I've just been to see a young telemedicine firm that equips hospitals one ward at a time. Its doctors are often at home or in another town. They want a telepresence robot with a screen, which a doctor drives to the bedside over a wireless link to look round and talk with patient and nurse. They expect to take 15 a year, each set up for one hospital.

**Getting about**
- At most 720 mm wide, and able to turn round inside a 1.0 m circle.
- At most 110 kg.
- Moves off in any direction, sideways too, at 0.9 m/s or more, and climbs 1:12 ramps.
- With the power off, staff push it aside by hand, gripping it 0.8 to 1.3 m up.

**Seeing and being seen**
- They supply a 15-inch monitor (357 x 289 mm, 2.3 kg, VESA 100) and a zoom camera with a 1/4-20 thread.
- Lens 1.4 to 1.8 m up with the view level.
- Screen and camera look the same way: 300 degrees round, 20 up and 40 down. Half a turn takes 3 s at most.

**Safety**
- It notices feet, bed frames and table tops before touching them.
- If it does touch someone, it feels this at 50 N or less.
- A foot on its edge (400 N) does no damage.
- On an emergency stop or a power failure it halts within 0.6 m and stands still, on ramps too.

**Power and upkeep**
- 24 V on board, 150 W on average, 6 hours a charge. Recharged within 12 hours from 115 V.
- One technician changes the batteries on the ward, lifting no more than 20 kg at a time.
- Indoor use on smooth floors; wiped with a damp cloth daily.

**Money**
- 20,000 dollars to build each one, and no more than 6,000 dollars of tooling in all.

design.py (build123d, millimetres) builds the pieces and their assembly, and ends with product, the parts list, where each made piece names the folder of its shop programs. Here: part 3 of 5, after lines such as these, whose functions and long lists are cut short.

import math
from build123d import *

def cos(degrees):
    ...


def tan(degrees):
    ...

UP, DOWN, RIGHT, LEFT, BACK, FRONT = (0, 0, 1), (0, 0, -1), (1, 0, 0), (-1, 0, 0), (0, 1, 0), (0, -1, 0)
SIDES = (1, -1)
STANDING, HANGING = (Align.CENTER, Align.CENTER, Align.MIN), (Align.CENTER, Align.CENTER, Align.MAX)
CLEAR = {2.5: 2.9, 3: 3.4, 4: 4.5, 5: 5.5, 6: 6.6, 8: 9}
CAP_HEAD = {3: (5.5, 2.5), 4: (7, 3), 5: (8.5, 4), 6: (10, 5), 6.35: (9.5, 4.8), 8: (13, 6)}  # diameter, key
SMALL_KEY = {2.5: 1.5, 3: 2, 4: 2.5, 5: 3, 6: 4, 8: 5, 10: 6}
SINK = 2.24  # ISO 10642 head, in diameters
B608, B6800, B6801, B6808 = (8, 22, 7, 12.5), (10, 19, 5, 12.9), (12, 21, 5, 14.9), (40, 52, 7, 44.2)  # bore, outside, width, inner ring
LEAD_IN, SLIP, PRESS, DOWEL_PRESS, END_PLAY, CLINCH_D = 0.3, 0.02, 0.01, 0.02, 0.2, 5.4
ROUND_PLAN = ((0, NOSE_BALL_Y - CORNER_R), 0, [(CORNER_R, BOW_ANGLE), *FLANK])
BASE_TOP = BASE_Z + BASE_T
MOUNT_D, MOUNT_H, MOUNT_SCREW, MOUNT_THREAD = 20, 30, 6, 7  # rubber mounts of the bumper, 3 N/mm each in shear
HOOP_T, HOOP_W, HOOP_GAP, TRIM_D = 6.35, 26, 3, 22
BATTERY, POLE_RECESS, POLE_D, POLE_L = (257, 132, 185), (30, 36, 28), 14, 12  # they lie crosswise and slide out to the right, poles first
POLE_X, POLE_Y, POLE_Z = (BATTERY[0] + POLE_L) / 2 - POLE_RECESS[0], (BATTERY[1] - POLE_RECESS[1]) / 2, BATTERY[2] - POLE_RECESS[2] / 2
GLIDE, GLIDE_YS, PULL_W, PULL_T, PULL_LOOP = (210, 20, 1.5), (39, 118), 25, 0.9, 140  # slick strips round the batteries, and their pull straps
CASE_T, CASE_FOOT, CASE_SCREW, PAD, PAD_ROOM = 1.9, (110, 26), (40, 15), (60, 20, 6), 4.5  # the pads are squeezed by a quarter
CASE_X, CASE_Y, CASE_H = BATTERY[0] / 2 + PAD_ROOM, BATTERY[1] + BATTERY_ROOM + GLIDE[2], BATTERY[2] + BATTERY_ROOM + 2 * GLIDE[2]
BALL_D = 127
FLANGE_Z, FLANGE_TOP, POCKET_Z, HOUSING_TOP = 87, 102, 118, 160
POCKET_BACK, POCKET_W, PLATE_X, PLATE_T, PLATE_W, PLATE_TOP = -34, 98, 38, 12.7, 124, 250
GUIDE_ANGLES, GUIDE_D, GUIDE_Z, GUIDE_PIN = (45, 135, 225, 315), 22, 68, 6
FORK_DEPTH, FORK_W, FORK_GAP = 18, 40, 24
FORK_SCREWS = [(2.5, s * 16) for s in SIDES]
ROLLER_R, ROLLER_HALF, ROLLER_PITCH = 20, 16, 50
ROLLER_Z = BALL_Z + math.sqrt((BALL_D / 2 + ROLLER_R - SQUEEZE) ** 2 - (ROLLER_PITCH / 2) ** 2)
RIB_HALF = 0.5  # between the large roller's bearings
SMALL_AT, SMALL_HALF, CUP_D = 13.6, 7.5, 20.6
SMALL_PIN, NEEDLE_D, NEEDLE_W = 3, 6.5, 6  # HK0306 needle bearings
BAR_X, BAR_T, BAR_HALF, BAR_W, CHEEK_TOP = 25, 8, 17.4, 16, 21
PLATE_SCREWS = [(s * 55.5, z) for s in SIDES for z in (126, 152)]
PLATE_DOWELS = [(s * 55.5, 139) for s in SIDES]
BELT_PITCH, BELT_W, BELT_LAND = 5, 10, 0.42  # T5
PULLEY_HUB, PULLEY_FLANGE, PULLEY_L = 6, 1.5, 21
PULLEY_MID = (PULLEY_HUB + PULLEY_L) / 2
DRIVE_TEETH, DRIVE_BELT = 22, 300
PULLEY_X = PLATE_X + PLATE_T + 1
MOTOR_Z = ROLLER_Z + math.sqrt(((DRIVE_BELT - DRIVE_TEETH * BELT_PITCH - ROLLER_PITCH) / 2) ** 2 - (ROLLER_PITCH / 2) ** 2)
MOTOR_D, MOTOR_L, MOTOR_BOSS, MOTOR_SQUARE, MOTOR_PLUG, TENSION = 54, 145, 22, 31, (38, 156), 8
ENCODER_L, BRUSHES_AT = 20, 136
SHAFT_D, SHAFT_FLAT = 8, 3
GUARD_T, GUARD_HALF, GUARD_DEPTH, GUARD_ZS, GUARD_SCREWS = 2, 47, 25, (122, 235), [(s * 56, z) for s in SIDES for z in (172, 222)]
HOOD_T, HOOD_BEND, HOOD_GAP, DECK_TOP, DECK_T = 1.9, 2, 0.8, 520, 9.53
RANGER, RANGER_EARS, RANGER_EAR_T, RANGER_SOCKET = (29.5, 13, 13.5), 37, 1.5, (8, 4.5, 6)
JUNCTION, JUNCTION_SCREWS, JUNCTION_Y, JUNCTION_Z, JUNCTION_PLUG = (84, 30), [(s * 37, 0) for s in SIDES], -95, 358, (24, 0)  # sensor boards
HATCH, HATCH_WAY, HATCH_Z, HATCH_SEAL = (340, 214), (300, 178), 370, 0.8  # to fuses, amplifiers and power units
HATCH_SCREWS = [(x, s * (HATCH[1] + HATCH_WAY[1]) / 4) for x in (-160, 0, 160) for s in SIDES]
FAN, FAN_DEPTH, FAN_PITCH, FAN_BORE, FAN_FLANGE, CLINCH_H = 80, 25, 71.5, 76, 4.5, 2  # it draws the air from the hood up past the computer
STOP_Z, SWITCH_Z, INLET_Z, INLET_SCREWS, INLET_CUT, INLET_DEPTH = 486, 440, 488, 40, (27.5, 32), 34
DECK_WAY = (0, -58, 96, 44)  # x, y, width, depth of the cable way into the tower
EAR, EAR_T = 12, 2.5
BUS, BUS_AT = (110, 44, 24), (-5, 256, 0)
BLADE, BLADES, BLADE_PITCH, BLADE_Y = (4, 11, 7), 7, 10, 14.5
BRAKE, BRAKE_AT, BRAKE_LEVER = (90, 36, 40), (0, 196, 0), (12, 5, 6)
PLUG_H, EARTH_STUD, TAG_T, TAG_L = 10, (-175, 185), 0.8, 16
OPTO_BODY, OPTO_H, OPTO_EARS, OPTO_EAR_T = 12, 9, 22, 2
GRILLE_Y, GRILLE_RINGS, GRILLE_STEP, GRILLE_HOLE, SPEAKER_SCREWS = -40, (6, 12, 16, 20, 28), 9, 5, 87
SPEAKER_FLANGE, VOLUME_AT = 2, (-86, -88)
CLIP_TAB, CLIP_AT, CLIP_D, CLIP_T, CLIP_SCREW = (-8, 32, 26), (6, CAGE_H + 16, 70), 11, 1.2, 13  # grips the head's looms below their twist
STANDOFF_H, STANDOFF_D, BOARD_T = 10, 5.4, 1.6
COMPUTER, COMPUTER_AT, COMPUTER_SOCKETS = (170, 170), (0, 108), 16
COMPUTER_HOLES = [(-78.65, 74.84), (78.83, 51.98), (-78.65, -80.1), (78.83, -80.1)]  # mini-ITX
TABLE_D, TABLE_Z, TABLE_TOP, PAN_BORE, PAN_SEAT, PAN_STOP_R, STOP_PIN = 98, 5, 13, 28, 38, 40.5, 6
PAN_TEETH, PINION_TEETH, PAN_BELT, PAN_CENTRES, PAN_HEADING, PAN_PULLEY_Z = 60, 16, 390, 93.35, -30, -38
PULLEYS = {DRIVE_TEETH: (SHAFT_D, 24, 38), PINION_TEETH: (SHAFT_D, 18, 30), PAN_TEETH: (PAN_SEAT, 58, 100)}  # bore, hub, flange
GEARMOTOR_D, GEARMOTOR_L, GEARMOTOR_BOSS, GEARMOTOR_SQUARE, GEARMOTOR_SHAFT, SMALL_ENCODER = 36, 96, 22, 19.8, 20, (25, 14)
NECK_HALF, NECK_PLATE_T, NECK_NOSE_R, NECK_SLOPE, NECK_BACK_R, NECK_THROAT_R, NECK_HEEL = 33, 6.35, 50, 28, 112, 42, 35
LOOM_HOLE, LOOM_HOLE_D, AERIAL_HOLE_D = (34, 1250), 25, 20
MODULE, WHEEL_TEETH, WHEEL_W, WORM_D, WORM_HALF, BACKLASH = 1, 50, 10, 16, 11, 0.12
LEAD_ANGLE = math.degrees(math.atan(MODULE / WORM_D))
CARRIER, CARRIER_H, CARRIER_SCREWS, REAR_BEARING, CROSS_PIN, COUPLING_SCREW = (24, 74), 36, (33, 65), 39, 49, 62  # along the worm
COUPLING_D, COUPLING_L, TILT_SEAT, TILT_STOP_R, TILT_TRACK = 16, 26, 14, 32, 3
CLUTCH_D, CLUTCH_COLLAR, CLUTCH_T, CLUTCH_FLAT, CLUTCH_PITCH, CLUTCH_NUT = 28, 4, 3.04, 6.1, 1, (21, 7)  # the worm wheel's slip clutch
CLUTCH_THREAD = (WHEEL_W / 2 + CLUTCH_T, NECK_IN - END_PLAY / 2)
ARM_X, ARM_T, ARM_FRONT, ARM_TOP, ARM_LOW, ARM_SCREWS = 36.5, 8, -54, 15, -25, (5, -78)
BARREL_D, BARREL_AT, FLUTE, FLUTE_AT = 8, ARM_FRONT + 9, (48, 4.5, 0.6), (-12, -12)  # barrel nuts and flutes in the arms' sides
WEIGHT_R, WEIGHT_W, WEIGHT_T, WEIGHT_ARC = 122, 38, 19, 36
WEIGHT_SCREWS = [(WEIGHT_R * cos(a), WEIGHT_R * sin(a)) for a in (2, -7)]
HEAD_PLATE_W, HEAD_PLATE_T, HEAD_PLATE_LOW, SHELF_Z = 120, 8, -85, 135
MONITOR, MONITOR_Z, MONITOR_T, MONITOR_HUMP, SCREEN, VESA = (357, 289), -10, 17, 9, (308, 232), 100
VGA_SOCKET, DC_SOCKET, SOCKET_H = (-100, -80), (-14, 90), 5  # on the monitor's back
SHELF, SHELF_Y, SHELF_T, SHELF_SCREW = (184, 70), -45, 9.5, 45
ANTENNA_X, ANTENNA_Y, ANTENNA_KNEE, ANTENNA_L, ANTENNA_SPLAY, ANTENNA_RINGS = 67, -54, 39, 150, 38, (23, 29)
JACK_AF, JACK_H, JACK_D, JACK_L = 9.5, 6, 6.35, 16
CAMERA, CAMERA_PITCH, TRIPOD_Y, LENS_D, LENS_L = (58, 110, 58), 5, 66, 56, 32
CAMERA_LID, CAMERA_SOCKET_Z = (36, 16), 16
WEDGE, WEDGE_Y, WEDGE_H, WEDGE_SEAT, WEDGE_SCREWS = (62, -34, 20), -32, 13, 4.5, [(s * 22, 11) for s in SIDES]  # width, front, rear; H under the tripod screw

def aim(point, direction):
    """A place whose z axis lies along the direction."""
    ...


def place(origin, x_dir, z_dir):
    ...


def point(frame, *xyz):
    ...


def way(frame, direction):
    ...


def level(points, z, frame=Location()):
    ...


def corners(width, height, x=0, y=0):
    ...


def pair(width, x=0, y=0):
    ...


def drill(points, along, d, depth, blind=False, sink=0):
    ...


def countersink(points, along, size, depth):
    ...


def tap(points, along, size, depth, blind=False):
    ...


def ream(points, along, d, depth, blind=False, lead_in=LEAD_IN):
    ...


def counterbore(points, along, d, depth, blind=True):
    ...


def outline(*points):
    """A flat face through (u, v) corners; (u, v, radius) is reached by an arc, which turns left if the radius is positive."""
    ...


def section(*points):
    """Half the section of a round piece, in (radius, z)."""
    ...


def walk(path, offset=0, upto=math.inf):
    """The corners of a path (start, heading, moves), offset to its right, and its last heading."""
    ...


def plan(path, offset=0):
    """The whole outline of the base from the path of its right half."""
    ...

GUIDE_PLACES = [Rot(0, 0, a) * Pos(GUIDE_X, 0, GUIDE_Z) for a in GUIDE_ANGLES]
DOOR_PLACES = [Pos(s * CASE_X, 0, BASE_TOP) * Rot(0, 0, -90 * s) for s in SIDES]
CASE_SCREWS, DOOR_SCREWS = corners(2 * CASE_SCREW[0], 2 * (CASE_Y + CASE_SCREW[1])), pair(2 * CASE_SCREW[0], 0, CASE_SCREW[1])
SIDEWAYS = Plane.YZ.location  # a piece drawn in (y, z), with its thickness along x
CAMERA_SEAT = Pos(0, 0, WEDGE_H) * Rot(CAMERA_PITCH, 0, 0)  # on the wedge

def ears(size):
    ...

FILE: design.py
WORM_LEAD, WORM_TIP, WORM_ROOT = math.pi * MODULE, WORM_D / 2 + MODULE, WORM_D / 2 - 1.25 * MODULE
WORM_GAP = WORM_LEAD / 2 - 2 * 1.25 * MODULE * tan(20)  # width of the groove at its root


def make_worm_blank():
    journal, end = (B6800[0] + PRESS) / 2, CROSS_PIN + 4
    with BuildPart() as blank:
        revolve(section((0, -WORM_HALF), (WORM_ROOT - 0.25, -WORM_HALF), (WORM_TIP, 2.5 - WORM_HALF), (WORM_TIP, WORM_HALF - 2.75), (6.25, WORM_HALF), (6.25, CARRIER[0]),
                        (journal, CARRIER[0]), (journal, end - 0.5), (journal - 0.5, end), (0, end)), Axis.Z)
    return blank.part


def make_worm():
    """Single start, right hand; a groove faces the wheel, which lies at -y."""
    blank = make_worm_blank()
    mouth = WORM_GAP / 2 + (WORM_TIP + 0.2 - WORM_ROOT) * tan(20)
    groove = section((WORM_ROOT, -WORM_GAP / 2), (WORM_TIP + 0.2, -mouth), (WORM_TIP + 0.2, mouth), (WORM_ROOT, WORM_GAP / 2))
    turn = Solid.sweep(groove, Wire([Edge.make_helix(WORM_LEAD, WORM_LEAD, WORM_D / 2)]), is_frenet=True)
    with BuildPart() as worm:
        add(blank)
        for k in range(-4, 4):
            add(Pos(0, 0, k * WORM_LEAD) * Rot(0, 0, -90) * turn, mode=Mode.SUBTRACT)
        ream([(0, B6800[0] / 2, CROSS_PIN)], FRONT, 3 - DOWEL_PRESS, B6800[0], lead_in=0)
    return worm.part


def make_coupling():
    bearing, r = REAR_BEARING + B6800[2], COUPLING_D / 2
    start, end, big, small = bearing + END_PLAY / 2, bearing + COUPLING_L, (B6800[0] + PRESS + SLIP) / 2, SHAFT_D / 2 + SLIP / 2
    with BuildPart() as coupling:
        revolve(section((big + LEAD_IN, start), (6.3, start), (r, start + 1.7), (r, end - 0.5), (r - 0.5, end), (small + LEAD_IN, end), (small, end - LEAD_IN), (small, CROSS_PIN + 4.5),
                        (big, CROSS_PIN + 4.5), (big, start + LEAD_IN)), Axis.Z)
        ream([(0, r, CROSS_PIN)], FRONT, 3 - DOWEL_PRESS, COUPLING_D, lead_in=0)
        tap([(0, r, COUPLING_SCREW)], FRONT, 4, 5)
    return coupling.part


def make_wheel_blank():
    tip, bore, half = MODULE * (WHEEL_TEETH / 2 + 1), TILT_SEAT / 2, WHEEL_W / 2
    with BuildPart() as blank:
        revolve(section((bore + LEAD_IN, -half), (tip, -half), (tip, half), (bore + LEAD_IN, half), (bore, half - LEAD_IN), (bore, LEAD_IN - half)), Axis.Z)
    return blank.part


def make_worm_wheel():
    blank = make_wheel_blank()
    pitch_r = MODULE * WHEEL_TEETH / 2

    def flank(r, hand, z):
        """A point on the involute side of the gap that lies on +x."""
        pressure = math.acos(pitch_r * cos(20) / r)
        half = (math.pi * MODULE / 2 + BACKLASH) / (2 * pitch_r) + math.tan(pressure) - pressure - tan(20) + math.radians(20)
        angle = hand * half + z * tan(LEAD_ANGLE) / pitch_r
        return Vector(r * math.cos(angle), r * math.sin(angle), z)

    def gap(z):
        a, b = ([flank(pitch_r + k * MODULE, hand, z) for k in (-1.25, 0, 1.2)] for hand in SIDES)
        return Wire([Edge.make_three_point_arc(*a), Edge.make_line(a[2], b[2]), Edge.make_three_point_arc(*b[::-1]), Edge.make_line(b[0], a[0])])

    tooth_gap = Solid.make_loft([gap(s * (WHEEL_W / 2 + 0.5)) for s in (-1, 1)], ruled=True)
    with BuildPart() as wheel:
        add(blank)
        with PolarLocations(0, WHEEL_TEETH, 180 / WHEEL_TEETH):
            add(tooth_gap, mode=Mode.SUBTRACT)
    return wheel.part


def make_tilt_pin():
    """The worm wheel is free on it, and drives it by friction on the collar and the clutch washer."""
    journal, middle, end = (B6801[0] - SLIP / 2) / 2, TILT_SEAT / 2 - SLIP, ARM_X + ARM_T + 2
    shoulder, face = CLUTCH_THREAD[1], -WHEEL_W / 2
    half = [(middle, shoulder - LEAD_IN), (middle - LEAD_IN, shoulder), (journal, shoulder), (journal, end - 0.5), (journal - 0.5, end), (0, end)]
    collar = [(middle, face - CLUTCH_COLLAR), (CLUTCH_D / 2, face - CLUTCH_COLLAR), (CLUTCH_D / 2, face), (middle, face)]
    with BuildPart() as pin:
        revolve(section(*((r, -z) for r, z in half[::-1]), *collar, *half), Axis.Z)
        with Locations((CLUTCH_FLAT, 0, WHEEL_W / 2 - 1)):  # keys the clutch washer
            Box(TILT_SEAT, TILT_SEAT, shoulder - WHEEL_W / 2 + 1, align=(Align.MIN, Align.CENTER, Align.MIN), mode=Mode.SUBTRACT)
        ream([(0, journal, s * (ARM_X + ARM_T / 2)) for s in SIDES], FRONT, 4 - DOWEL_PRESS, B6801[0], lead_in=0)
    return pin.part


def make_clutch_washer():
    """It turns with the tilt pin, so a slipping wheel can't undo the nuts.."""
    with BuildPart() as washer:
        with BuildSketch():
            Circle(CLUTCH_D / 2)
            Circle(TILT_SEAT / 2 + END_PLAY / 2, mode=Mode.SUBTRACT)
            with Locations((CLUTCH_FLAT + END_PLAY / 2, 0)):
                Rectangle(2, TILT_SEAT, align=(Align.MIN, Align.CENTER))
        extrude(amount=CLUTCH_T)
    return washer.part


# ---------------------------------------------------------------- head

def make_head_arm():
    """Drawn in (y, z) about the tilt axis."""
    tail, flute = WEIGHT_R + 12, extrude(SlotOverall(*FLUTE[:2]), FLUTE[2], both=True)
    with BuildPart() as arm:
        with BuildSketch() as sketch:
            Polygon((ARM_FRONT, -100), (ARM_FRONT + 18, -100), (ARM_FRONT + 18, ARM_LOW), (18, ARM_LOW), (18, -7), (tail - 28, -7), (tail - 28, -26), (tail, -26), (tail, ARM_TOP), (ARM_FRONT, ARM_TOP), align=None)
            fillet([v for v in sketch.vertices() if v.X > ARM_FRONT + 1], 7)
        extrude(amount=ARM_T / 2, both=True)
        ream([(0, ARM_TOP, 0)], FRONT, 4 - DOWEL_PRESS, ARM_TOP - ARM_LOW)  # for the cross pin, which is driven out from below
        ream([(0, 0, ARM_T / 2)], DOWN, B6801[0], ARM_T)
        ream([(-TILT_STOP_R, 0, ARM_T / 2)], DOWN, STOP_PIN - DOWEL_PRESS, ARM_T)
        drill([(BARREL_AT, z, ARM_T / 2) for z in ARM_SCREWS], DOWN, BARREL_D, ARM_T)
        drill([(ARM_FRONT, z, 0) for z in ARM_SCREWS], RIGHT, CLEAR[4], BARREL_AT - ARM_FRONT)
        with Locations(*((*FLUTE_AT, s * ARM_T / 2) for s in SIDES)):
            add(flute, mode=Mode.SUBTRACT)
        tap(level(WEIGHT_SCREWS, ARM_T / 2), DOWN, 5, ARM_T)
    return arm.part


def make_counterweight():
    with BuildPart() as weight:
        with BuildSketch():
            SlotArc(Edge.make_circle(WEIGHT_R, start_angle=-WEIGHT_ARC, end_angle=0), WEIGHT_W)
        extrude(amount=WEIGHT_T / 2, both=True)
        drill(level(WEIGHT_SCREWS, WEIGHT_T / 2), DOWN, CLEAR[5], WEIGHT_T)
    return weight.part


HEAD_PLATE_SCREWS = [(s * (ARM_X + ARM_T / 2), z) for s in SIDES for z in ARM_SCREWS]


def make_head_plate():
    """Drawn in (x, z); the face at z = 0 lies on the arms."""
    with BuildPart() as plate:
        with BuildSketch():
            with Locations((0, HEAD_PLATE_LOW)):
                RectangleRounded(HEAD_PLATE_W, SHELF_Z - HEAD_PLATE_LOW, 3, align=(Align.CENTER, Align.MIN))
            with Locations((0, 84), (0, -20)):
                RectangleRounded(56, 66, 10, mode=Mode.SUBTRACT)
        extrude(amount=HEAD_PLATE_T)
        drill(level(corners(VESA, VESA, 0, MONITOR_Z), HEAD_PLATE_T), DOWN, CLEAR[4], HEAD_PLATE_T)  # VESA 100
        countersink(level(HEAD_PLATE_SCREWS, HEAD_PLATE_T), DOWN, 4, HEAD_PLATE_T)
        tap(level(pair(2 * SHELF_SCREW, 0, SHELF_Z), HEAD_PLATE_T / 2), FRONT, 4, 12, blind=True)
    return plate.part


SHELF_SCREWS = pair(2 * SHELF_SCREW, 0, ARM_FRONT - HEAD_PLATE_T / 2)


def make_camera_shelf():
    with BuildPart() as shelf:
        with BuildSketch():
            with Locations((0, SHELF_Y)):
                RectangleRounded(*SHELF, 20)
        extrude(amount=SHELF_T)
        countersink(level(SHELF_SCREWS, SHELF_T), DOWN, 4, SHELF_T)
        drill(level(pair(2 * ANTENNA_X, 0, ANTENNA_Y), SHELF_T), DOWN, 6.5, SHELF_T)  # RP-SMA bulkheads
        drill(level(WEDGE_SCREWS, SHELF_T, Pos(0, WEDGE_Y)), DOWN, CLEAR[4], SHELF_T)
    return shelf.part


def make_camera_wedge():
    width, front, rear = WEDGE
    with BuildPart() as wedge:
        extrude(Plane.YZ * outline((front, 0), (rear, 0), *((y, WEDGE_H + y * tan(CAMERA_PITCH)) for y in (rear, front))), width / 2, both=True)
        drill([CAMERA_SEAT.position], way(CAMERA_SEAT, DOWN), 6.8, WEDGE_SEAT)  # 1/4-20 tripod screw
        counterbore([point(CAMERA_SEAT, 0, 0, -WEDGE_H - 2)], way(CAMERA_SEAT, UP), 11, WEDGE_H + 2 - WEDGE_SEAT)
        tap(level(WEDGE_SCREWS, 0), UP, 4, 8, blind=True)
    return wedge.part


# ---------------------------------------------------------------- bought parts

def make_screw(kind, d, length):
    r, tip = d / 2, min(0.12 * d, 0.6)
    shank = [(0, -length), (r - tip, -length), (r, tip - length)]
    if kind == "Cap":
        (head, key), top = CAP_HEAD[d], d
        shape = [(r, 0), (head / 2, 0), (head / 2, 0.9 * d), (0.45 * head, d)]
    elif kind == "Button":
        head, key, top = (1.9 if d < 6 else 1.75) * d, SMALL_KEY[d], 0.55 * d
        shape = [(r, 0), (head / 2, 0), (head / 2, 0.08 * d), (0.4 * d, top, head * 0.6)]
    elif kind == "Countersunk":
        key, top, shape = SMALL_KEY[d], 0, [(r, r - SINK * r), (SINK * r, 0)]
    else:
        key, top, shape = r, 0, [(r, 0)]
    with BuildPart() as screw:
        revolve(section(*shank, *shape, (0, top)), Axis.Z)
        with BuildSketch(Plane.XY.offset(top)):
            RegularPolygon(key / 2, 6, major_radius=False)
        extrude(amount=-0.42 * d, mode=Mode.SUBTRACT)
    return screw.part


def make_tapping_screw(d, length):
    r = d / 2
    with BuildPart() as screw:
        revolve(section((0, -length), (0.3, -length), (r, 0.8 * d - length), (r, 0), (0.95 * d, 0), (0.95 * d, r), (0.6 * d, 0.83 * d), (0, 0.83 * d)), Axis.Z)
        with BuildSketch(Plane.XY.offset(r)):
            Rectangle(d, 0.7)
            Rectangle(0.7, d)
        extrude(amount=d, mode=Mode.SUBTRACT)
    return screw.part


def make_pin(d, length, start=0):
    with BuildPart() as pin:
        with Locations((0, 0, start)):
            Cylinder(d / 2, length, align=STANDING)
        chamfer(pin.edges().filter_by(GeomType.CIRCLE), d / 10)
    return pin.part


def make_hexagon(d, flats, length):
    with BuildPart() as nut:
        with BuildSketch():
            RegularPolygon(flats / 2, 6, major_radius=False, rotation=30)
            Circle(d / 2, mode=Mode.SUBTRACT)
        extrude(amount=length)
    return nut.part


def make_round(*points):
    with BuildPart() as part:
        revolve(section(*points), Axis.Z)
    return part.part


def make_tube(bore, outside, low, high):
    return make_round((bore / 2, low), (outside / 2, low), (outside / 2, high), (bore / 2, high))


def raceway(r, width, depth):
    return [(r, width / 2 + 1), (r + depth, width / 2 + 0.8), (r + depth, width / 2 - 0.8), (r, width / 2 - 1)] if depth else []


def make_inner_ring(size, race=0):
    bore, r, width = size[0] / 2, size[3] / 2, size[2]
    return make_round((bore, 0), (bore, width), (r, width), *raceway(r, width, race), (r, 0))


def make_outer_ring(size, race=0):
    r, inside, width = size[1] / 2, size[3] / 2 + 0.05, size[2]
    return make_round((inside, 0), (r - 0.3, 0), (r, 0.3), (r, width - 0.3), (r - 0.3, width), (inside, width), *raceway(inside, width, race))


def make_needle_bearing():
    r, bore = NEEDLE_D / 2, (SMALL_PIN + SLIP) / 2
    return make_round((bore, 0), (r - LEAD_IN, 0), (r, LEAD_IN), (r, NEEDLE_W - LEAD_IN), (r - LEAD_IN, NEEDLE_W), (bore, NEEDLE_W))


def make_circlip():
    with BuildPart() as clip:
        with BuildSketch():
            with Locations((0, -0.9)):
                Circle(22.25)
            with Locations((0, 21.5)):
                RectangleRounded(15.6, 6, 2)
            Circle(18.75, mode=Mode.SUBTRACT)
            with Locations((0, 21.5)):
                Rectangle(5.6, 10, mode=Mode.SUBTRACT)
                with GridLocations(10.6, 0, 2, 1):
                    Circle(1.25, mode=Mode.SUBTRACT)
        extrude(amount=1.75)
    return clip.part


def pitch_radius(teeth):
    return teeth * BELT_PITCH / (2 * math.pi)

def make_pulley(teeth):
    tip, (bore, hub, flange) = pitch_radius(teeth) - BELT_LAND, PULLEYS[teeth]
    with BuildPart() as pulley:
        with BuildSketch(Plane.XY.offset(PULLEY_HUB)):
            Circle(tip)
            with PolarLocations(tip, teeth):
                Polygon((0.3, 1.7), (-1.95, 0.9), (-1.95, -0.9), (0.3, -1.7), align=None, mode=Mode.SUBTRACT)
        extrude(amount=PULLEY_L - PULLEY_HUB)
        with Locations((0, 0, PULLEY_HUB), (0, 0, PULLEY_L - PULLEY_FLANGE)):
            Cylinder(flange / 2, PULLEY_FLANGE, align=STANDING)
        Cylinder(hub / 2, PULLEY_HUB, align=STANDING)
        Hole(bore / 2)
        drill([(hub / 2, 0, PULLEY_HUB / 2)], LEFT, 4, hub / 2)
    return pulley.part


def make_belt(path, length):
    """path is the pitch line, anticlockwise from the middle of a tooth."""
    tooth = [(-1.32, 0), (-0.85, 1.2), (0.85, 1.2), (1.32, 0)]
    inside = [walk(path, -BELT_LAND - depth, (k * BELT_PITCH + u) % length)[0][-1][:2] for k in range(length // BELT_PITCH) for u, depth in tooth]
    with BuildPart() as belt:
        with BuildSketch():
            add(outline(*walk(path, 0.6)[0][1:]))
            add(outline(*inside), mode=Mode.SUBTRACT)
        extrude(amount=BELT_W / 2, both=True)
    return belt.part


def make_drive_belt():
    r, rise = pitch_radius(DRIVE_TEETH), MOTOR_Z - ROLLER_Z
    side, slope = math.hypot(rise, ROLLER_PITCH / 2), math.degrees(math.atan2(rise, ROLLER_PITCH / 2))
    return make_belt(((-ROLLER_PITCH / 2, ROLLER_Z - r), 0, [ROLLER_PITCH, (r, 180 - slope), side, (r, 2 * slope), side, (r, 180 - slope)]), DRIVE_BELT)


def make_pan_belt():
    big, small = pitch_radius(PAN_TEETH), pitch_radius(PINION_TEETH)
    angle = math.degrees(math.asin((big - small) / PAN_CENTRES))
    run = PAN_CENTRES * cos(angle)
    return make_belt(((-big, 0), -90, [(big, 90 + angle), run, (small, 180 - 2 * angle), run, (big, 90 + angle)]), PAN_BELT)


def make_ball():
    with BuildPart() as ball:
        Sphere(BALL_D / 2)
    return ball.part


def make_drive_motor():
    """Gearhead, can, brush caps and the terminals on top (+y)."""
    r, bell = MOTOR_D / 2, -MOTOR_L
    with BuildPart() as motor:
        revolve(section((0, bell), (r - 2, bell), (r - 2, bell + 18), (r, bell + 18), (r, -36), (r - 1.5, -34), (r - 1.5, 0), (MOTOR_BOSS / 2, 0), (MOTOR_BOSS / 2, 4),
                        (SHAFT_D / 2 + 0.03, 4), (SHAFT_D / 2 + 0.03, -16), (0, -16)), Axis.Z)
        with Locations((0, MOTOR_PLUG[0] - 6, -BRUSHES_AT)):
            Box(28, 14, 10, align=(Align.CENTER, Align.MAX, Align.CENTER))
        with Locations(Pos(0, 0, -BRUSHES_AT) * Rot(90, 0, 0)):
            Cylinder(6.5, MOTOR_D + 20)
        drill(level(corners(MOTOR_SQUARE, MOTOR_SQUARE), 0), DOWN, 4, 10)
    return motor.part


def make_drive_encoder():
    with BuildPart() as encoder:
        extrude(Pos(0, 0, -MOTOR_L) * outline((21, 0, 21), (21, 28), (-21, 28), (-21, 0)), -ENCODER_L)
        with Locations((0, MOTOR_PLUG[0], -MOTOR_PLUG[1])):
            Box(16, 10, 6, align=(Align.CENTER, Align.MAX, Align.CENTER))
    return encoder.part


def make_small_encoder():
    with BuildPart() as encoder:
        with Locations((0, 0, -GEARMOTOR_L)):
            Cylinder(SMALL_ENCODER[0] / 2, SMALL_ENCODER[1], align=HANGING)
        chamfer(encoder.edges().sort_by(Axis.Z)[0], 1)
    return encoder.part


def make_gearmotor():
    r = GEARMOTOR_D / 2
    with BuildPart() as motor:
        revolve(section((0, -GEARMOTOR_L), (r - 0.3, -GEARMOTOR_L), (r - 0.3, -39), (r, -39), (r, 0), (GEARMOTOR_BOSS / 2 - SLIP, 0),
                        (GEARMOTOR_BOSS / 2 - SLIP, 2.5), (SHAFT_D / 2 + 0.03, 2.5), (SHAFT_D / 2 + 0.03, -16), (0, -16)), Axis.Z)
        drill(level(corners(GEARMOTOR_SQUARE, GEARMOTOR_SQUARE), 0), DOWN, 3, 7)
    return motor.part


def make_motor_shaft(length, flat_from):
    with BuildPart() as shaft:
        revolve(section((0, -16), (SHAFT_D / 2, -16), (SHAFT_D / 2, length - 0.5), (SHAFT_D / 2 - 0.5, length), (0, length)), Axis.Z)
        with Locations((SHAFT_FLAT, 0, flat_from)):
            Box(SHAFT_D, SHAFT_D, length, align=(Align.MIN, Align.CENTER, Align.MIN), mode=Mode.SUBTRACT)
    return shaft.part


def make_battery():
    with BuildPart() as battery:
        with BuildSketch():
            RectangleRounded(*BATTERY[:2], 5)
        extrude(amount=BATTERY[2])
        fillet(battery.edges().group_by(Axis.Z)[-1], 2.5)
        with Locations(*((POLE_X - POLE_L / 2, s * POLE_Y, POLE_Z) for s in SIDES)):
            Box(*POLE_RECESS, align=(Align.MIN, Align.CENTER, Align.CENTER), mode=Mode.SUBTRACT)
            Cylinder(POLE_D / 2, POLE_L, rotation=(0, 90, 0), align=STANDING)
    return battery.part


def make_pull_strap():
    """It goes round the battery's length; its hand loop lies flat behind the door."""
    length, _, height = BATTERY
    with BuildPart() as strap:
        with BuildSketch(Plane.XZ):
            with Locations((0, height / 2)):
                RectangleRounded(length + 2 * PULL_T, height + 2 * PULL_T, PULL_T)
                Rectangle(length, height, mode=Mode.SUBTRACT)
            with Locations((length / 2 + 1.5 * PULL_T, height / 2)):
                Rectangle(PULL_T, PULL_LOOP)
        extrude(amount=PULL_W / 2, both=True)
    return strap.part


def make_bumper_trim():
    centre, r, slot = HOOP_W + 1, TRIM_D / 2, HOOP_T / 2
    lip = -math.sqrt(r ** 2 - slot ** 2)
    shape = outline((lip, -slot), (0, -r, r), (0, r, r), (lip, slot, r), (-1, slot), (-1, -slot))
    with BuildPart() as trim:
        sweep(Plane((0, ROUND_PLAN[0][1] - centre, 0), FRONT, LEFT) * shape, plan(ROUND_PLAN, centre).outer_wire())
    return trim.part


def make_unit(size, ribs=0):
    """A cased electrical unit with two mounting ears and a keyed socket strip on top."""
    width, depth, height = size
    with BuildPart() as unit:
        with BuildSketch():
            RectangleRounded(width + 2 * EAR, min(depth, 30), 3)
            with Locations(*ears(size)):
                Circle(2.25 if height > 20 else 1.7, mode=Mode.SUBTRACT)
        extrude(amount=EAR_T)
        with BuildSketch():
            RectangleRounded(width, depth, 2)
        extrude(amount=height)
        if ribs:
            with Locations((0, 0, height / 2 + 3)), GridLocations((width - 20) / ribs, depth, ribs + 1, 2):
                Box(4, 4, height - 16, mode=Mode.SUBTRACT)
        with Locations((0, 0, height)):
            Box(width - 6, 14, PLUG_H, align=STANDING)
    return unit.part


def make_terminal_block():
    """Its blade fuses stand on the side toward the hatch."""
    case = make_unit(BUS)
    with BuildPart() as block:
        add(case)
        with Locations((0, BLADE_Y, BUS[2])), GridLocations(BLADE_PITCH, 0, BLADES, 1):
            Box(*BLADE, align=STANDING)
    return block.part


def make_brake_relay():
    case = make_unit(BRAKE)
    with BuildPart() as relay:
        add(case)
        with Locations((0, BRAKE[1] / 2 - BRAKE_LEVER[1], BRAKE[2])):  # its hand lever is drawn as one with its case
            Box(*BRAKE_LEVER, align=STANDING)
    return relay.part


def make_optical_sensor():
    with BuildPart() as sensor:
        with BuildSketch():
            SlotCenterToCenter(OPTO_EARS, 8)
            with Locations(*pair(OPTO_EARS)):
                Circle(1.6, mode=Mode.SUBTRACT)
        extrude(amount=OPTO_EAR_T)
        Box(OPTO_BODY, OPTO_BODY, OPTO_H, align=STANDING)
        drill(level(pair(2.2), OPTO_H), DOWN, 1.6, 1)
    return sensor.part


def make_ranger(size):
    with BuildPart() as ranger:
        with BuildSketch():
            SlotCenterToCenter(RANGER_EARS, 7.5)
            with Locations(*pair(RANGER_EARS)):
                Circle(1.5, mode=Mode.SUBTRACT)
        extrude(amount=RANGER_EAR_T)
        Box(*size, align=STANDING)
        Box(*RANGER_SOCKET, align=HANGING)
        drill(level(pair(19), size[2]), DOWN, 7.5, 1)
    return ranger.part


def make_fan_frame():
    with BuildPart() as frame:
        with BuildSketch():
            RectangleRounded(FAN, FAN, 4)
            with GridLocations(FAN_PITCH, FAN_PITCH, 2, 2):
                Circle(2.15, mode=Mode.SUBTRACT)
        extrude(amount=FAN_FLANGE)
        Cylinder(FAN / 2 - 0.2, FAN_DEPTH, align=STANDING)
        Hole(FAN_BORE / 2)
        with BuildSketch(Plane.XY.offset(FAN_DEPTH)):
            Circle(17.5)
            Rectangle(FAN_BORE + 1, 4)
            Rectangle(4, FAN_BORE + 1)
        extrude(amount=-3)
        with Locations((0, 0, FAN_DEPTH)):
            Cylinder(4, FAN_DEPTH - 6, align=HANGING)
    return frame.part


def make_fan_rotor():
    with BuildPart() as rotor:
        with Locations((0, 0, 11.5)), PolarLocations(25, 7):
            Box(22, 20, 1.2, rotation=(50, 0, 0))
        revolve(section((0, 2), (17.5, 2), (17.5, 21), (4.05, 21), (4.05, 6), (0, 6)), Axis.Z)
    return rotor.part


def make_inlet():
    """The socket, a fuse drawer under it, and a closed cover over its terminals."""
    with BuildPart() as inlet:
        with BuildSketch():
            SlotOverall(50, 14)
            RectangleRounded(31, 36, 3)
            with Locations(*pair(INLET_SCREWS)):
                Circle(1.7, mode=Mode.SUBTRACT)
        extrude(amount=3)
        with BuildSketch():
            RectangleRounded(*(size - 0.5 for size in INLET_CUT), 2.5)
        extrude(amount=-INLET_DEPTH)
        with BuildSketch(Plane((0, 6, 3))):
            Polygon((-12, -8), (12, -8), (12, 3), (7, 8), (-7, 8), (-12, 3), align=None)
            with Locations((-7, -2), (0, 2), (7, -2)):
                Rectangle(2, 4, mode=Mode.SUBTRACT)
        extrude(amount=-17, mode=Mode.SUBTRACT)
        with Locations((0, -10, 3)):
            Box(24, 9, 1, align=STANDING)
    return inlet.part


def make_hatch_seal():
    """Four butted lengths of tape, drawn as one frame."""
    with BuildPart() as seal:
        with BuildSketch():
            RectangleRounded(*HATCH, 7)
            RectangleRounded(*HATCH_WAY, 12, mode=Mode.SUBTRACT)
            with Locations(*HATCH_SCREWS):
                Circle(2.5, mode=Mode.SUBTRACT)
        extrude(amount=-HATCH_SEAL)
    return seal.part


def make_power_switch():
    with BuildPart() as switch:
        Box(13, 8, 13, align=HANGING)
        revolve(section((0, 0), (3, 0), (3, 8), (1.5, 8), (2.6, 22), (0, 24.6, 2.6)), Axis.Z)
    return switch.part


def make_speaker():
    with BuildPart() as speaker:
        with BuildSketch():
            RectangleRounded(104, 104, 9)
            with GridLocations(SPEAKER_SCREWS, SPEAKER_SCREWS, 2, 2):
                Circle(CLEAR[4] / 2, mode=Mode.SUBTRACT)
        extrude(amount=-SPEAKER_FLANGE)
        revolve(section((0, -39), (30, -39), (30, -23), (49.5, -SPEAKER_FLANGE), (0, -SPEAKER_FLANGE)), Axis.Z)
        revolve(section((0, -12), (13, -18, -18), (48, 0), (0, 0)), Axis.Z, mode=Mode.SUBTRACT)
    return speaker.part


def make_computer():
    with BuildPart() as computer:
        with BuildSketch():
            Rectangle(*COMPUTER)
            with Locations(*COMPUTER_HOLES):
                Circle(2, mode=Mode.SUBTRACT)
        extrude(amount=BOARD_T)
        with Locations((-20, 0, BOARD_T)):  # the processor's heat sink
            Box(63, 70, 5, align=STANDING)
            with GridLocations(7.6, 0, 9, 1):
                Box(2, 70, 28, align=STANDING)
        with Locations((45, 0, BOARD_T), (56, 0, BOARD_T)):  # memory
            Box(5, 104, 30, align=STANDING)
        with Locations((0, 72, BOARD_T), (0, -72, BOARD_T)):  # sockets
            Box(136, 18, COMPUTER_SOCKETS - BOARD_T, align=STANDING)
    return computer.part


def make_monitor_case():
    """Its VESA face is z = 0, and the screen faces +z."""
    front = MONITOR_HUMP + MONITOR_T
    with BuildPart() as case:
        with BuildSketch(Plane.XY.offset(MONITOR_HUMP)):
            RectangleRounded(*MONITOR, 16)
        extrude(amount=MONITOR_T)
        fillet(case.edges().filter_by(Plane.XY), 3)
        with BuildSketch():
            RectangleRounded(MONITOR[0] - 50, MONITOR[1] - 24, 12)
        extrude(amount=MONITOR_HUMP)
        with BuildSketch(Plane.XY.offset(front)):
            Rectangle(SCREEN[0] + 15, SCREEN[1] + 10)
        with BuildSketch(Plane.XY.offset(front - 4)):
            Rectangle(*SCREEN)
        loft(mode=Mode.SUBTRACT)
        with Locations((0, 0, front - 4)):
            Box(SCREEN[0] + 10, SCREEN[1] + 10, 3, align=HANGING, mode=Mode.SUBTRACT)
        with BuildSketch():
            with Locations(VGA_SOCKET):
                Trapezoid(17, 8, 80)  # DE-15
            with Locations(DC_SOCKET):
                Circle(5)
        extrude(amount=-SOCKET_H)
        drill(level(corners(VESA, VESA), 0), UP, 4, 10)
    return case.part


def make_monitor_screen():
    with BuildPart() as screen:
        with Locations((0, 0, MONITOR_HUMP + MONITOR_T - 4)):
            Box(SCREEN[0] + 6, SCREEN[1] + 6, 3, align=HANGING)
    return screen.part


MICROPHONE_AT = (0, CAMERA[1] - TRIPOD_Y - 44, CAMERA[2] + 17)


def make_camera_body():
    """The tripod thread is the origin; the microphone's holder stands on the rear of the top."""
    width, length, height = CAMERA
    with BuildPart() as body:
        with BuildSketch(Plane.XZ.offset(TRIPOD_Y)):
            with Locations((0, height / 2)):
                RectangleRounded(width, height, 7)
        extrude(amount=-length)
        front, rear = body.faces().filter_by(Plane.XZ).sort_by(Axis.Y)
        chamfer(front.edges(), 5)
        chamfer(rear.edges(), 2.5)
        with Locations(*((s * width / 2, length / 2 - TRIPOD_Y, height / 2) for s in SIDES)):  # the seam between its two shells
            Box(1, length, 0.6, mode=Mode.SUBTRACT)
        with BuildSketch(Plane((0, MICROPHONE_AT[1] - CAMERA_LID[1] / 2 - 4, height))):
            RectangleRounded(*CAMERA_LID, 2)
        extrude(amount=-0.6, mode=Mode.SUBTRACT)
        with Locations(aim((0, length - TRIPOD_Y, CAMERA_SOCKET_Z), BACK)):
            Cylinder(7, SOCKET_H, align=STANDING)
        with BuildSketch(Plane.XZ.offset(-MICROPHONE_AT[1])):
            with Locations((0, MICROPHONE_AT[2])):
                Circle(15)
            Polygon((-19, height), (19, height), (14.5, MICROPHONE_AT[2] + 3), (-14.5, MICROPHONE_AT[2] + 3), align=None)
        extrude(amount=-30)
        drill([MICROPHONE_AT], BACK, 20, 10)
        drill([(0, 0, 0)], UP, 6.35, 7)
    return body.part


def make_camera_lens():
    r = LENS_D / 2
    shape = section((0, 0), (r - 4, 0), (r - 4, 14), (r, 17), (r, LENS_L), (r - 3, LENS_L), (r - 8, LENS_L - 7), (0, LENS_L - 3, 52))
    with BuildPart() as lens:
        revolve(aim((0, -TRIPOD_Y, CAMERA[2] / 2), FRONT) * shape, Axis((0, 0, CAMERA[2] / 2), FRONT))
    return lens.part


def make_microphone():
    with BuildPart() as capsule:
        with Locations(aim(MICROPHONE_AT, BACK) * Pos(0, 0, 2)):
            Cylinder(10, 8, align=STANDING)
    return capsule.part


def make_antenna():
    knee = Pos(0, 0, ANTENNA_KNEE) * Rot(0, ANTENNA_SPLAY, 0)
    whip = section((0, 0), (6, 0), (5.5, 30), (4, 95), (2.8, ANTENNA_L - 20), (3.6, ANTENNA_L - 16), (3.6, ANTENNA_L - 1), (2.6, ANTENNA_L), (0, ANTENNA_L))
    rings = [(r, z + up) for z in ANTENNA_RINGS for r, up in ((6.2, -1.5), (7, -1), (7, 1), (6.2, 1.5))]
    with BuildPart() as antenna:
        revolve(section((0, JACK_H), (7, JACK_H), (7, 19), (6.2, 20), *rings, (6.2, ANTENNA_KNEE), (0, ANTENNA_KNEE)), Axis.Z)
        revolve(knee * whip, Axis(knee.position, way(knee, UP)))
        with Locations(knee * Rot(90, 0, 0)):
            Cylinder(7, 13.4)
    return antenna.part


def make_antenna_jack():
    with BuildPart() as jack:
        with BuildSketch():
            RegularPolygon(JACK_AF / 2, 6, major_radius=False)
        extrude(amount=JACK_H)
        Cylinder(JACK_D / 2, JACK_L, align=HANGING)
    return jack.part


def grommet_outline(r, groove, panel):
    """Its tapered lip is pushed through the panel."""
    return (r, -2), (groove + 2, -2), (groove + 2, 0), (groove, 0), (groove, panel), (groove + 0.8, panel), (groove - 0.4, panel + 2), (r, panel + 2)


def make_grommet(bore, hole_d, panel):
    return make_round(*grommet_outline(bore / 2, hole_d / 2, panel))


def make_sleeved_grommet():
    """Slit along its length, it goes on once the lead's plug is through the hole."""
    return make_round((2.9, -17), (4.5, -17), (6, -2), *grommet_outline(2.9, LOOM_HOLE_D / 2, NECK_PLATE_T)[1:])


def make_edge_grommet():
    edge = RectangleRounded(*DECK_WAY[2:], 12).wire()
    with BuildPart() as strip:
        sweep(section(*grommet_outline(DECK_WAY[2] / 2 - 2, DECK_WAY[2] / 2, DECK_T)), edge)
    return strip.part


def make_cable_clip(d):
    r = d / 2 + CLIP_T
    with BuildPart() as clip:
        with BuildSketch(Plane.XZ):
            Rectangle(CLIP_SCREW + 5, 2 * CLIP_T, align=(Align.MIN, Align.MIN))
            with Locations((0, r)):
                Circle(r)
                Circle(d / 2, mode=Mode.SUBTRACT)
        extrude(amount=5, both=True)
        drill([(CLIP_SCREW, 0, 0)], UP, 4.4, 2 * CLIP_T)
    return clip.part


def make_pad(size):
    with BuildPart() as pad:
        Box(*size, align=STANDING)
    return pad.part


def make_disc_spring(outside, bore, thickness, height):
    with BuildPart() as disc:
        with BuildSketch(Plane.XZ):  # the cone's section
            Polygon((outside / 2, 0), (outside / 2, thickness), (bore / 2, height), (bore / 2, height - thickness), align=None)
            fillet(vertices(), 0.12 * thickness)
        revolve(axis=Axis.Z)
    return disc.part


def make_barrel_nut():
    with BuildPart() as nut:
        Cylinder((BARREL_D - SLIP) / 2, ARM_T)
        chamfer(nut.edges().filter_by(GeomType.CIRCLE), 0.6)
        drill([(BARREL_D / 2, 0, 0)], LEFT, 4, BARREL_D)
    return nut.part


def make_clinch_nut():
    return make_round((2, -0.9), (CLINCH_D / 2, -0.9), (CLINCH_D / 2, 0), (3.95, 0), (3.95, CLINCH_H), (2, CLINCH_H))


def make_earth_tag():
    with BuildPart() as tag:
        with BuildSketch():
            Circle(4)
            Rectangle(4, TAG_L, align=(Align.CENTER, Align.MAX))
            Circle(2.15, mode=Mode.SUBTRACT)
        extrude(amount=TAG_T)
        with Locations(aim((0, -TAG_L, 2.2), BACK)):
            Cylinder(1.8, 8, align=STANDING)
    return tag.part


def make_rubber_mount():
    r, deep = MOUNT_SCREW / 2, MOUNT_THREAD
    return make_round((r, 0), (MOUNT_D / 2, 0), (MOUNT_D / 2, MOUNT_H), (r, MOUNT_H), (r, MOUNT_H - deep), (0, MOUNT_H - deep), (0, deep), (r, deep))


def make_stop_button_collar():
    return make_round((0, -14), (11, -14), (11, 0), (14.5, 0), (14.5, 10), (8.1, 10), (8.1, -10), (0, -10))


def make_stop_button_head():
    return make_round((0, -6), (8, -6), (8, 15), (20, 17), (20, 27), (0, 32, 43))


def make_stop_button_contacts():
    return make_round((0, -40), (14.5, -40), (14.5, 0), (11, 0), (11, -13), (0, -13))


def make_volume_control():
    return make_round((0, -8.5), (8.25, -8.5), (8.25, 0), (3.5, 0), (3.5, 7), (3.03, 7), (3.03, -6), (0, -6))


def make_volume_knob():
    return make_round((7, 4), (10, 4), (10, 19), (8.5, 21), (0, 21), (0, 20), (3, 20), (3, 8), (7, 8))


# ---------------------------------------------------------------- assembly, in its order

PLACES, BODIES, SCREWS = {}, {"frame": []}, {}
JOINS, JOINTS, COUPLES, FOLLOWERS, SPRINGS, MOTORS = [], [], [], [], [], []
STANDARD = {"Cap": "ISO4762", "Button": "ISO7380", "Countersunk": "ISO10642", "Set": "ISO4026"}


def numbers(vector):
    return [round(v, 5) for v in vector]


class Bench:
    """A sub-assembly: places copies in its own frame and notes the steps that put them there."""

    def __init__(self, name, frame=Location(), body="frame"):
        self.name, self.frame, self.body, self.steps = name, frame, body, []

    def copy(self, piece, at, body=None):
        PLACES.setdefault(piece, []).append(self.frame * at)
        name = f"{piece}-{len(PLACES[piece])}"
        BODIES.setdefault(body or self.body, []).append(name)
        return name

    def step(self, names, source=None, travel=30, then=None, **more):
        """then: a second move on the way out."""
        if then:
            route = {"path": [numbers(way(self.frame, move)) for move in (Vector(source) * travel, then)]}
        else:
            route = {"from": numbers(way(self.frame, source)), "travel": travel} if source else {}
        self.steps.append({"put": names, **route, **more})
        return names

    def put(self, piece, at=Location(), source=None, travel=30, body=None, **more):
        return self.step([self.copy(piece, at, body)], source, travel, **more)[0]

    def several(self, piece, places, source, travel=30, body=None, then=None):
        return self.step([self.copy(piece, at, body) for at in places], source, travel, then)

    def unit(self, parts, at, source, travel=30):
        """The parts of one bought unit, as {piece: body}."""
        return self.step([self.copy(piece, at, body) for piece, body in parts.items()], source, travel)

    def bearing(self, size, at, source, inner, outer, travel=30):
        return self.unit({f"Bearing {size} inner ring": inner, f"Bearing {size} outer ring": outer}, at, source, travel)

    def screws(self, kind, d, length, points, along, body=None, spare=4, then=None):
        """All but those that hold acrylic, PET or an earth tag go in with medium thread locker."""
        piece = f"{kind} screw M{d}x{length}"
        SCREWS[piece] = {"bought": f"{STANDARD[kind]} M{d}x{length}", "finish": "stainless steel"}
        return self.several(piece, [aim(p, -Vector(along)) for p in points], -Vector(along), length + spare, body, then)

    def take(self, other, source, travel, then=None):
        self.steps.append({"group": other.name, "steps": other.steps})
        self.step(["@" + other.name], source, travel, then)

    def joint(self, name, on, at, axis, moves=None, **more):
        JOINTS.append({"name": name, "type": "hinge", "on": on, "moves": moves or name, "at": numbers(point(self.frame, at)), "axis": numbers(way(self.frame, axis)), **more})


def join(how, first, *others):
    JOINS.extend([other, first, how] for other in others)


def roller_end(name, frame, piece):
    """An end bar with its pin, pressed together before they meet the cheeks."""
    bench = Bench(f"{name} {piece.lower()}", frame, name)
    bar, pin = bench.put("End bar", Pos(BAR_X, 0, 0)), bench.put(piece, place((0, 0, 0), UP, RIGHT), RIGHT, 15)
    join("press", bar, pin)
    bench.screws("Cap", 3, 6, [(BAR_X, 0, SHAFT_FLAT + 6)], DOWN)
    if piece == "Support pin":
        join("press", pin, bench.bearing(608, aim((-POCKET_BACK, 0, 0), RIGHT), RIGHT, name, "frame", 15)[0])
    return bench


def transmission_roller(name, frame):
    """x is the driven axis and y the large roller's. Gives the bench and the large roller."""
    bench, spinning = Bench(name, frame, name), f"{name} large"
    bench.joint(name, "frame", (0, 0, 0), RIGHT)
    bench.joint(spinning, name, (0, 0, 0), BACK)
    large = bench.put("Large roller", aim((0, 0, 0), BACK), body=spinning)
    for number, side in enumerate(SIDES, 1):
        small, out = f"{name} small {number}", (0, side, 0)
        half = Bench(f"{name} cheek {number}", frame * place((0, 0, 0), RIGHT, out), name)
        half.joint(small, name, (0, 0, SMALL_AT), BACK)
        cheek = half.put("Roller cheek")
        inner, outer = half.bearing(6800, Pos(0, 0, RIB_HALF), DOWN, name, spinning)  # pressed on by its inner ring
        join("glue", large, outer)  # retaining compound, which cures once the frame is screwed together
        barrel = Bench(small, half.frame * aim((0, 0, SMALL_AT), BACK), small)
        join("press", barrel.put("Small roller"), *(barrel.put("Needle bearing", aim((0, 0, end * (SMALL_HALF - END_PLAY)), (0, 0, -end)), (0, 0, end), 10) for end in SIDES))
        for end in SIDES:  # grease keeps them on until the pin is in
            barrel.put("Thrust washer", aim((0, 0, end * SMALL_HALF), (0, 0, end)), (0, 0, end), 10)
        half.take(barrel, UP, 20)
        join("press", cheek, half.put("Dowel 3x20", aim((0, -10, SMALL_AT), BACK), BACK, 25), inner)
        bench.take(half, out, 25)
        if number == 1:
            for end, piece in zip(SIDES, ("Drive pin", "Support pin")):
                bench.take(roller_end(name, frame * Rot(0, 0, 90 - 90 * end), piece), (end, 0, 0), 15)
        bench.screws("Countersunk", 3, 10, level(pair(2 * BAR_X, 0, side * CHEEK_TOP), 0), (0, -side, 0))
    return bench, large


def ball_drive(name, frame):
    """Gives the bench, the motor's two parts and the large roller that the ball is timed by."""
    bench, rotor = Bench(f"{name} drive", frame), f"{name} motor"
    housing = bench.put("Ball housing")
    for number, at in enumerate(GUIDE_PLACES, 1):
        guide = Bench(f"{name} guide {number}", frame * at)
        guide.joint(guide.name, "frame", (0, 0, 0), BACK)
        fork = guide.put("Guide fork")
        guide.put("Guide roller", aim((0, 0, 0), BACK), DOWN, 25, guide.name)
        join("press", fork, guide.put("Dowel 6x40", aim((0, -FORK_W / 2, 0), BACK), BACK, 45))
        bench.take(guide, DOWN, 40)
        bench.screws("Cap", 4, 25, level(FORK_SCREWS, FLANGE_TOP - GUIDE_Z, at), DOWN)
    join("press", housing, *bench.several("Dowel 4x16", [aim(p, RIGHT) for p in level(PLATE_DOWELS, PLATE_X - 8, SIDEWAYS)], RIGHT, 15))
    timing = {"A": (1, -1), "B": (-1, 7)}  # side, teeth: about a quarter turn apart on the ball
    axles = {f"{name} roller {k}": Pos(0, side * ROLLER_PITCH / 2, ROLLER_Z) * Rot(teeth * 360 / DRIVE_TEETH, 0, 0) for k, (side, teeth) in timing.items()}
    rollers = [transmission_roller(body, frame * at) for body, at in axles.items()]
    cover = Bench(f"{name} motor plate", frame)
    plate = cover.put("Motor plate", Pos(PLATE_X, 0, 0) * SIDEWAYS)
    for (roller, _), at in zip(rollers, axles.values()):
        bench.take(roller, RIGHT, 120)
        join("press", plate, cover.bearing(608, at * aim((PLATE_X, 0, 0), RIGHT), LEFT, roller.name, "frame", 15)[1])
    on_motor = place((PLATE_X, 0, MOTOR_Z), UP, RIGHT)
    upright = on_motor * Rot(0, 0, -90)
    *motor, _ = cover.step([cover.copy("Drive motor", upright), cover.copy("Drive motor shaft", on_motor, rotor), cover.copy("Drive encoder", upright)], LEFT, 45)
    cover.screws("Cap", 4, 20, level(corners(MOTOR_SQUARE, MOTOR_SQUARE), PLATE_T, on_motor), LEFT)
    bench.take(cover, RIGHT, 220)
    bench.screws("Cap", 5, 25, level(PLATE_SCREWS, PLATE_X + PLATE_T, SIDEWAYS), LEFT)
    bench.joint(rotor, "frame", (PLATE_X, 0, MOTOR_Z), RIGHT)
    axles[rotor] = Pos(0, 0, MOTOR_Z)
    pulleys = []
    for body, at in axles.items():
        pulleys.append(bench.put("Drive pulley", at * place((PULLEY_X, 0, 0), UP, RIGHT), RIGHT, 30, body))
        bench.screws("Set", 4, 8, [point(at, PULLEY_X + PULLEY_HUB / 2, 0, SHAFT_FLAT + 8)], way(at, DOWN), body)
    belt = bench.put("Drive belt", Pos(PULLEY_X + PULLEY_MID, 0, 0) * SIDEWAYS, in_place="wound")  # an endless belt, looped on with the motor slid down
    on_plate = Pos(PLATE_X + PLATE_T, 0, 0) * SIDEWAYS
    bench.put("Belt guard", on_plate, RIGHT)
    bench.screws("Button", 3, 8, level(GUARD_SCREWS, GUARD_T, on_plate), LEFT)
    first, second = (roller.name for roller, _ in rollers)
    COUPLES.extend([{"follows": rotor, "drive": first, "between": [pulleys[2], pulleys[0]], "belt": belt}, {"follows": second, "drive": first, "between": [pulleys[1], pulleys[0]], "belt": belt}])
    return bench, motor, rollers[0][1]


def fit_battery_case(main, base):
    join("glue", base, *main.several("Glide strip", [Pos(20, s * y, BASE_TOP) for s in SIDES for y in GLIDE_YS], UP))
    case = Bench("battery case", Pos(0, 0, BASE_TOP))
    tunnel = case.put("Battery case")
    join("glue", tunnel, *case.several("Glide strip", [place((-20, s * GLIDE_YS[0], CASE_H), RIGHT, DOWN) for s in SIDES], DOWN))
    for side in SIDES:  # these also line the walls beside the poles
        join("glue", tunnel, case.put("Glide strip", place((20, side * CASE_Y, GLIDE[2] + POLE_Z), RIGHT, (0, -side, 0)), (0, -side, 0)))
        for at in (place((0, side * GLIDE_YS[1], CASE_H), RIGHT, DOWN), place((0, side * CASE_Y, CASE_H / 2), RIGHT, (0, -side, 0))):
            join("glue", tunnel, case.put("Foam pad", at, way(at, UP)))  # the blocks' round edges ride under these, which take up the play
    main.take(case, UP, 220)
    main.screws("Cap", 5, 10, level(CASE_SCREWS, BASE_TOP + CASE_T), DOWN)


def fit_batteries(main):
    """They go into the finished frame. To change them: hoop up, right skirt and door off, minus lead off first."""
    for number, side in enumerate(SIDES, 1):
        block = Bench(f"battery {number}", Pos(0, side * BATTERY[1] / 2, BASE_TOP + GLIDE[2]))
        join("tie", block.put("Battery"), block.put("Pull strap", source=BACK, travel=BATTERY[1]))
        main.take(block, RIGHT, 420)
    for number, at in enumerate(DOOR_PLACES, 1):
        door, pads = Bench(f"battery door {number}", at), [p for s in SIDES for p in pair(72, s * BATTERY[1] / 2)]
        join("glue", door.put("Battery door"), *door.several("Foam pad", [place(p, UP, FRONT) for p in level(pads, 40)], FRONT))
        main.take(door, way(at, BACK), 180)
        main.screws("Cap", 5, 10, level(DOOR_SCREWS, CASE_T, at), DOWN)


def fit_sensor_board(bench, at):
    bench.put("Sensor board", at, way(at, UP))
    bench.screws("Button", 3, 6, level(JUNCTION_SCREWS, BOARD_T, at), way(at, DOWN))
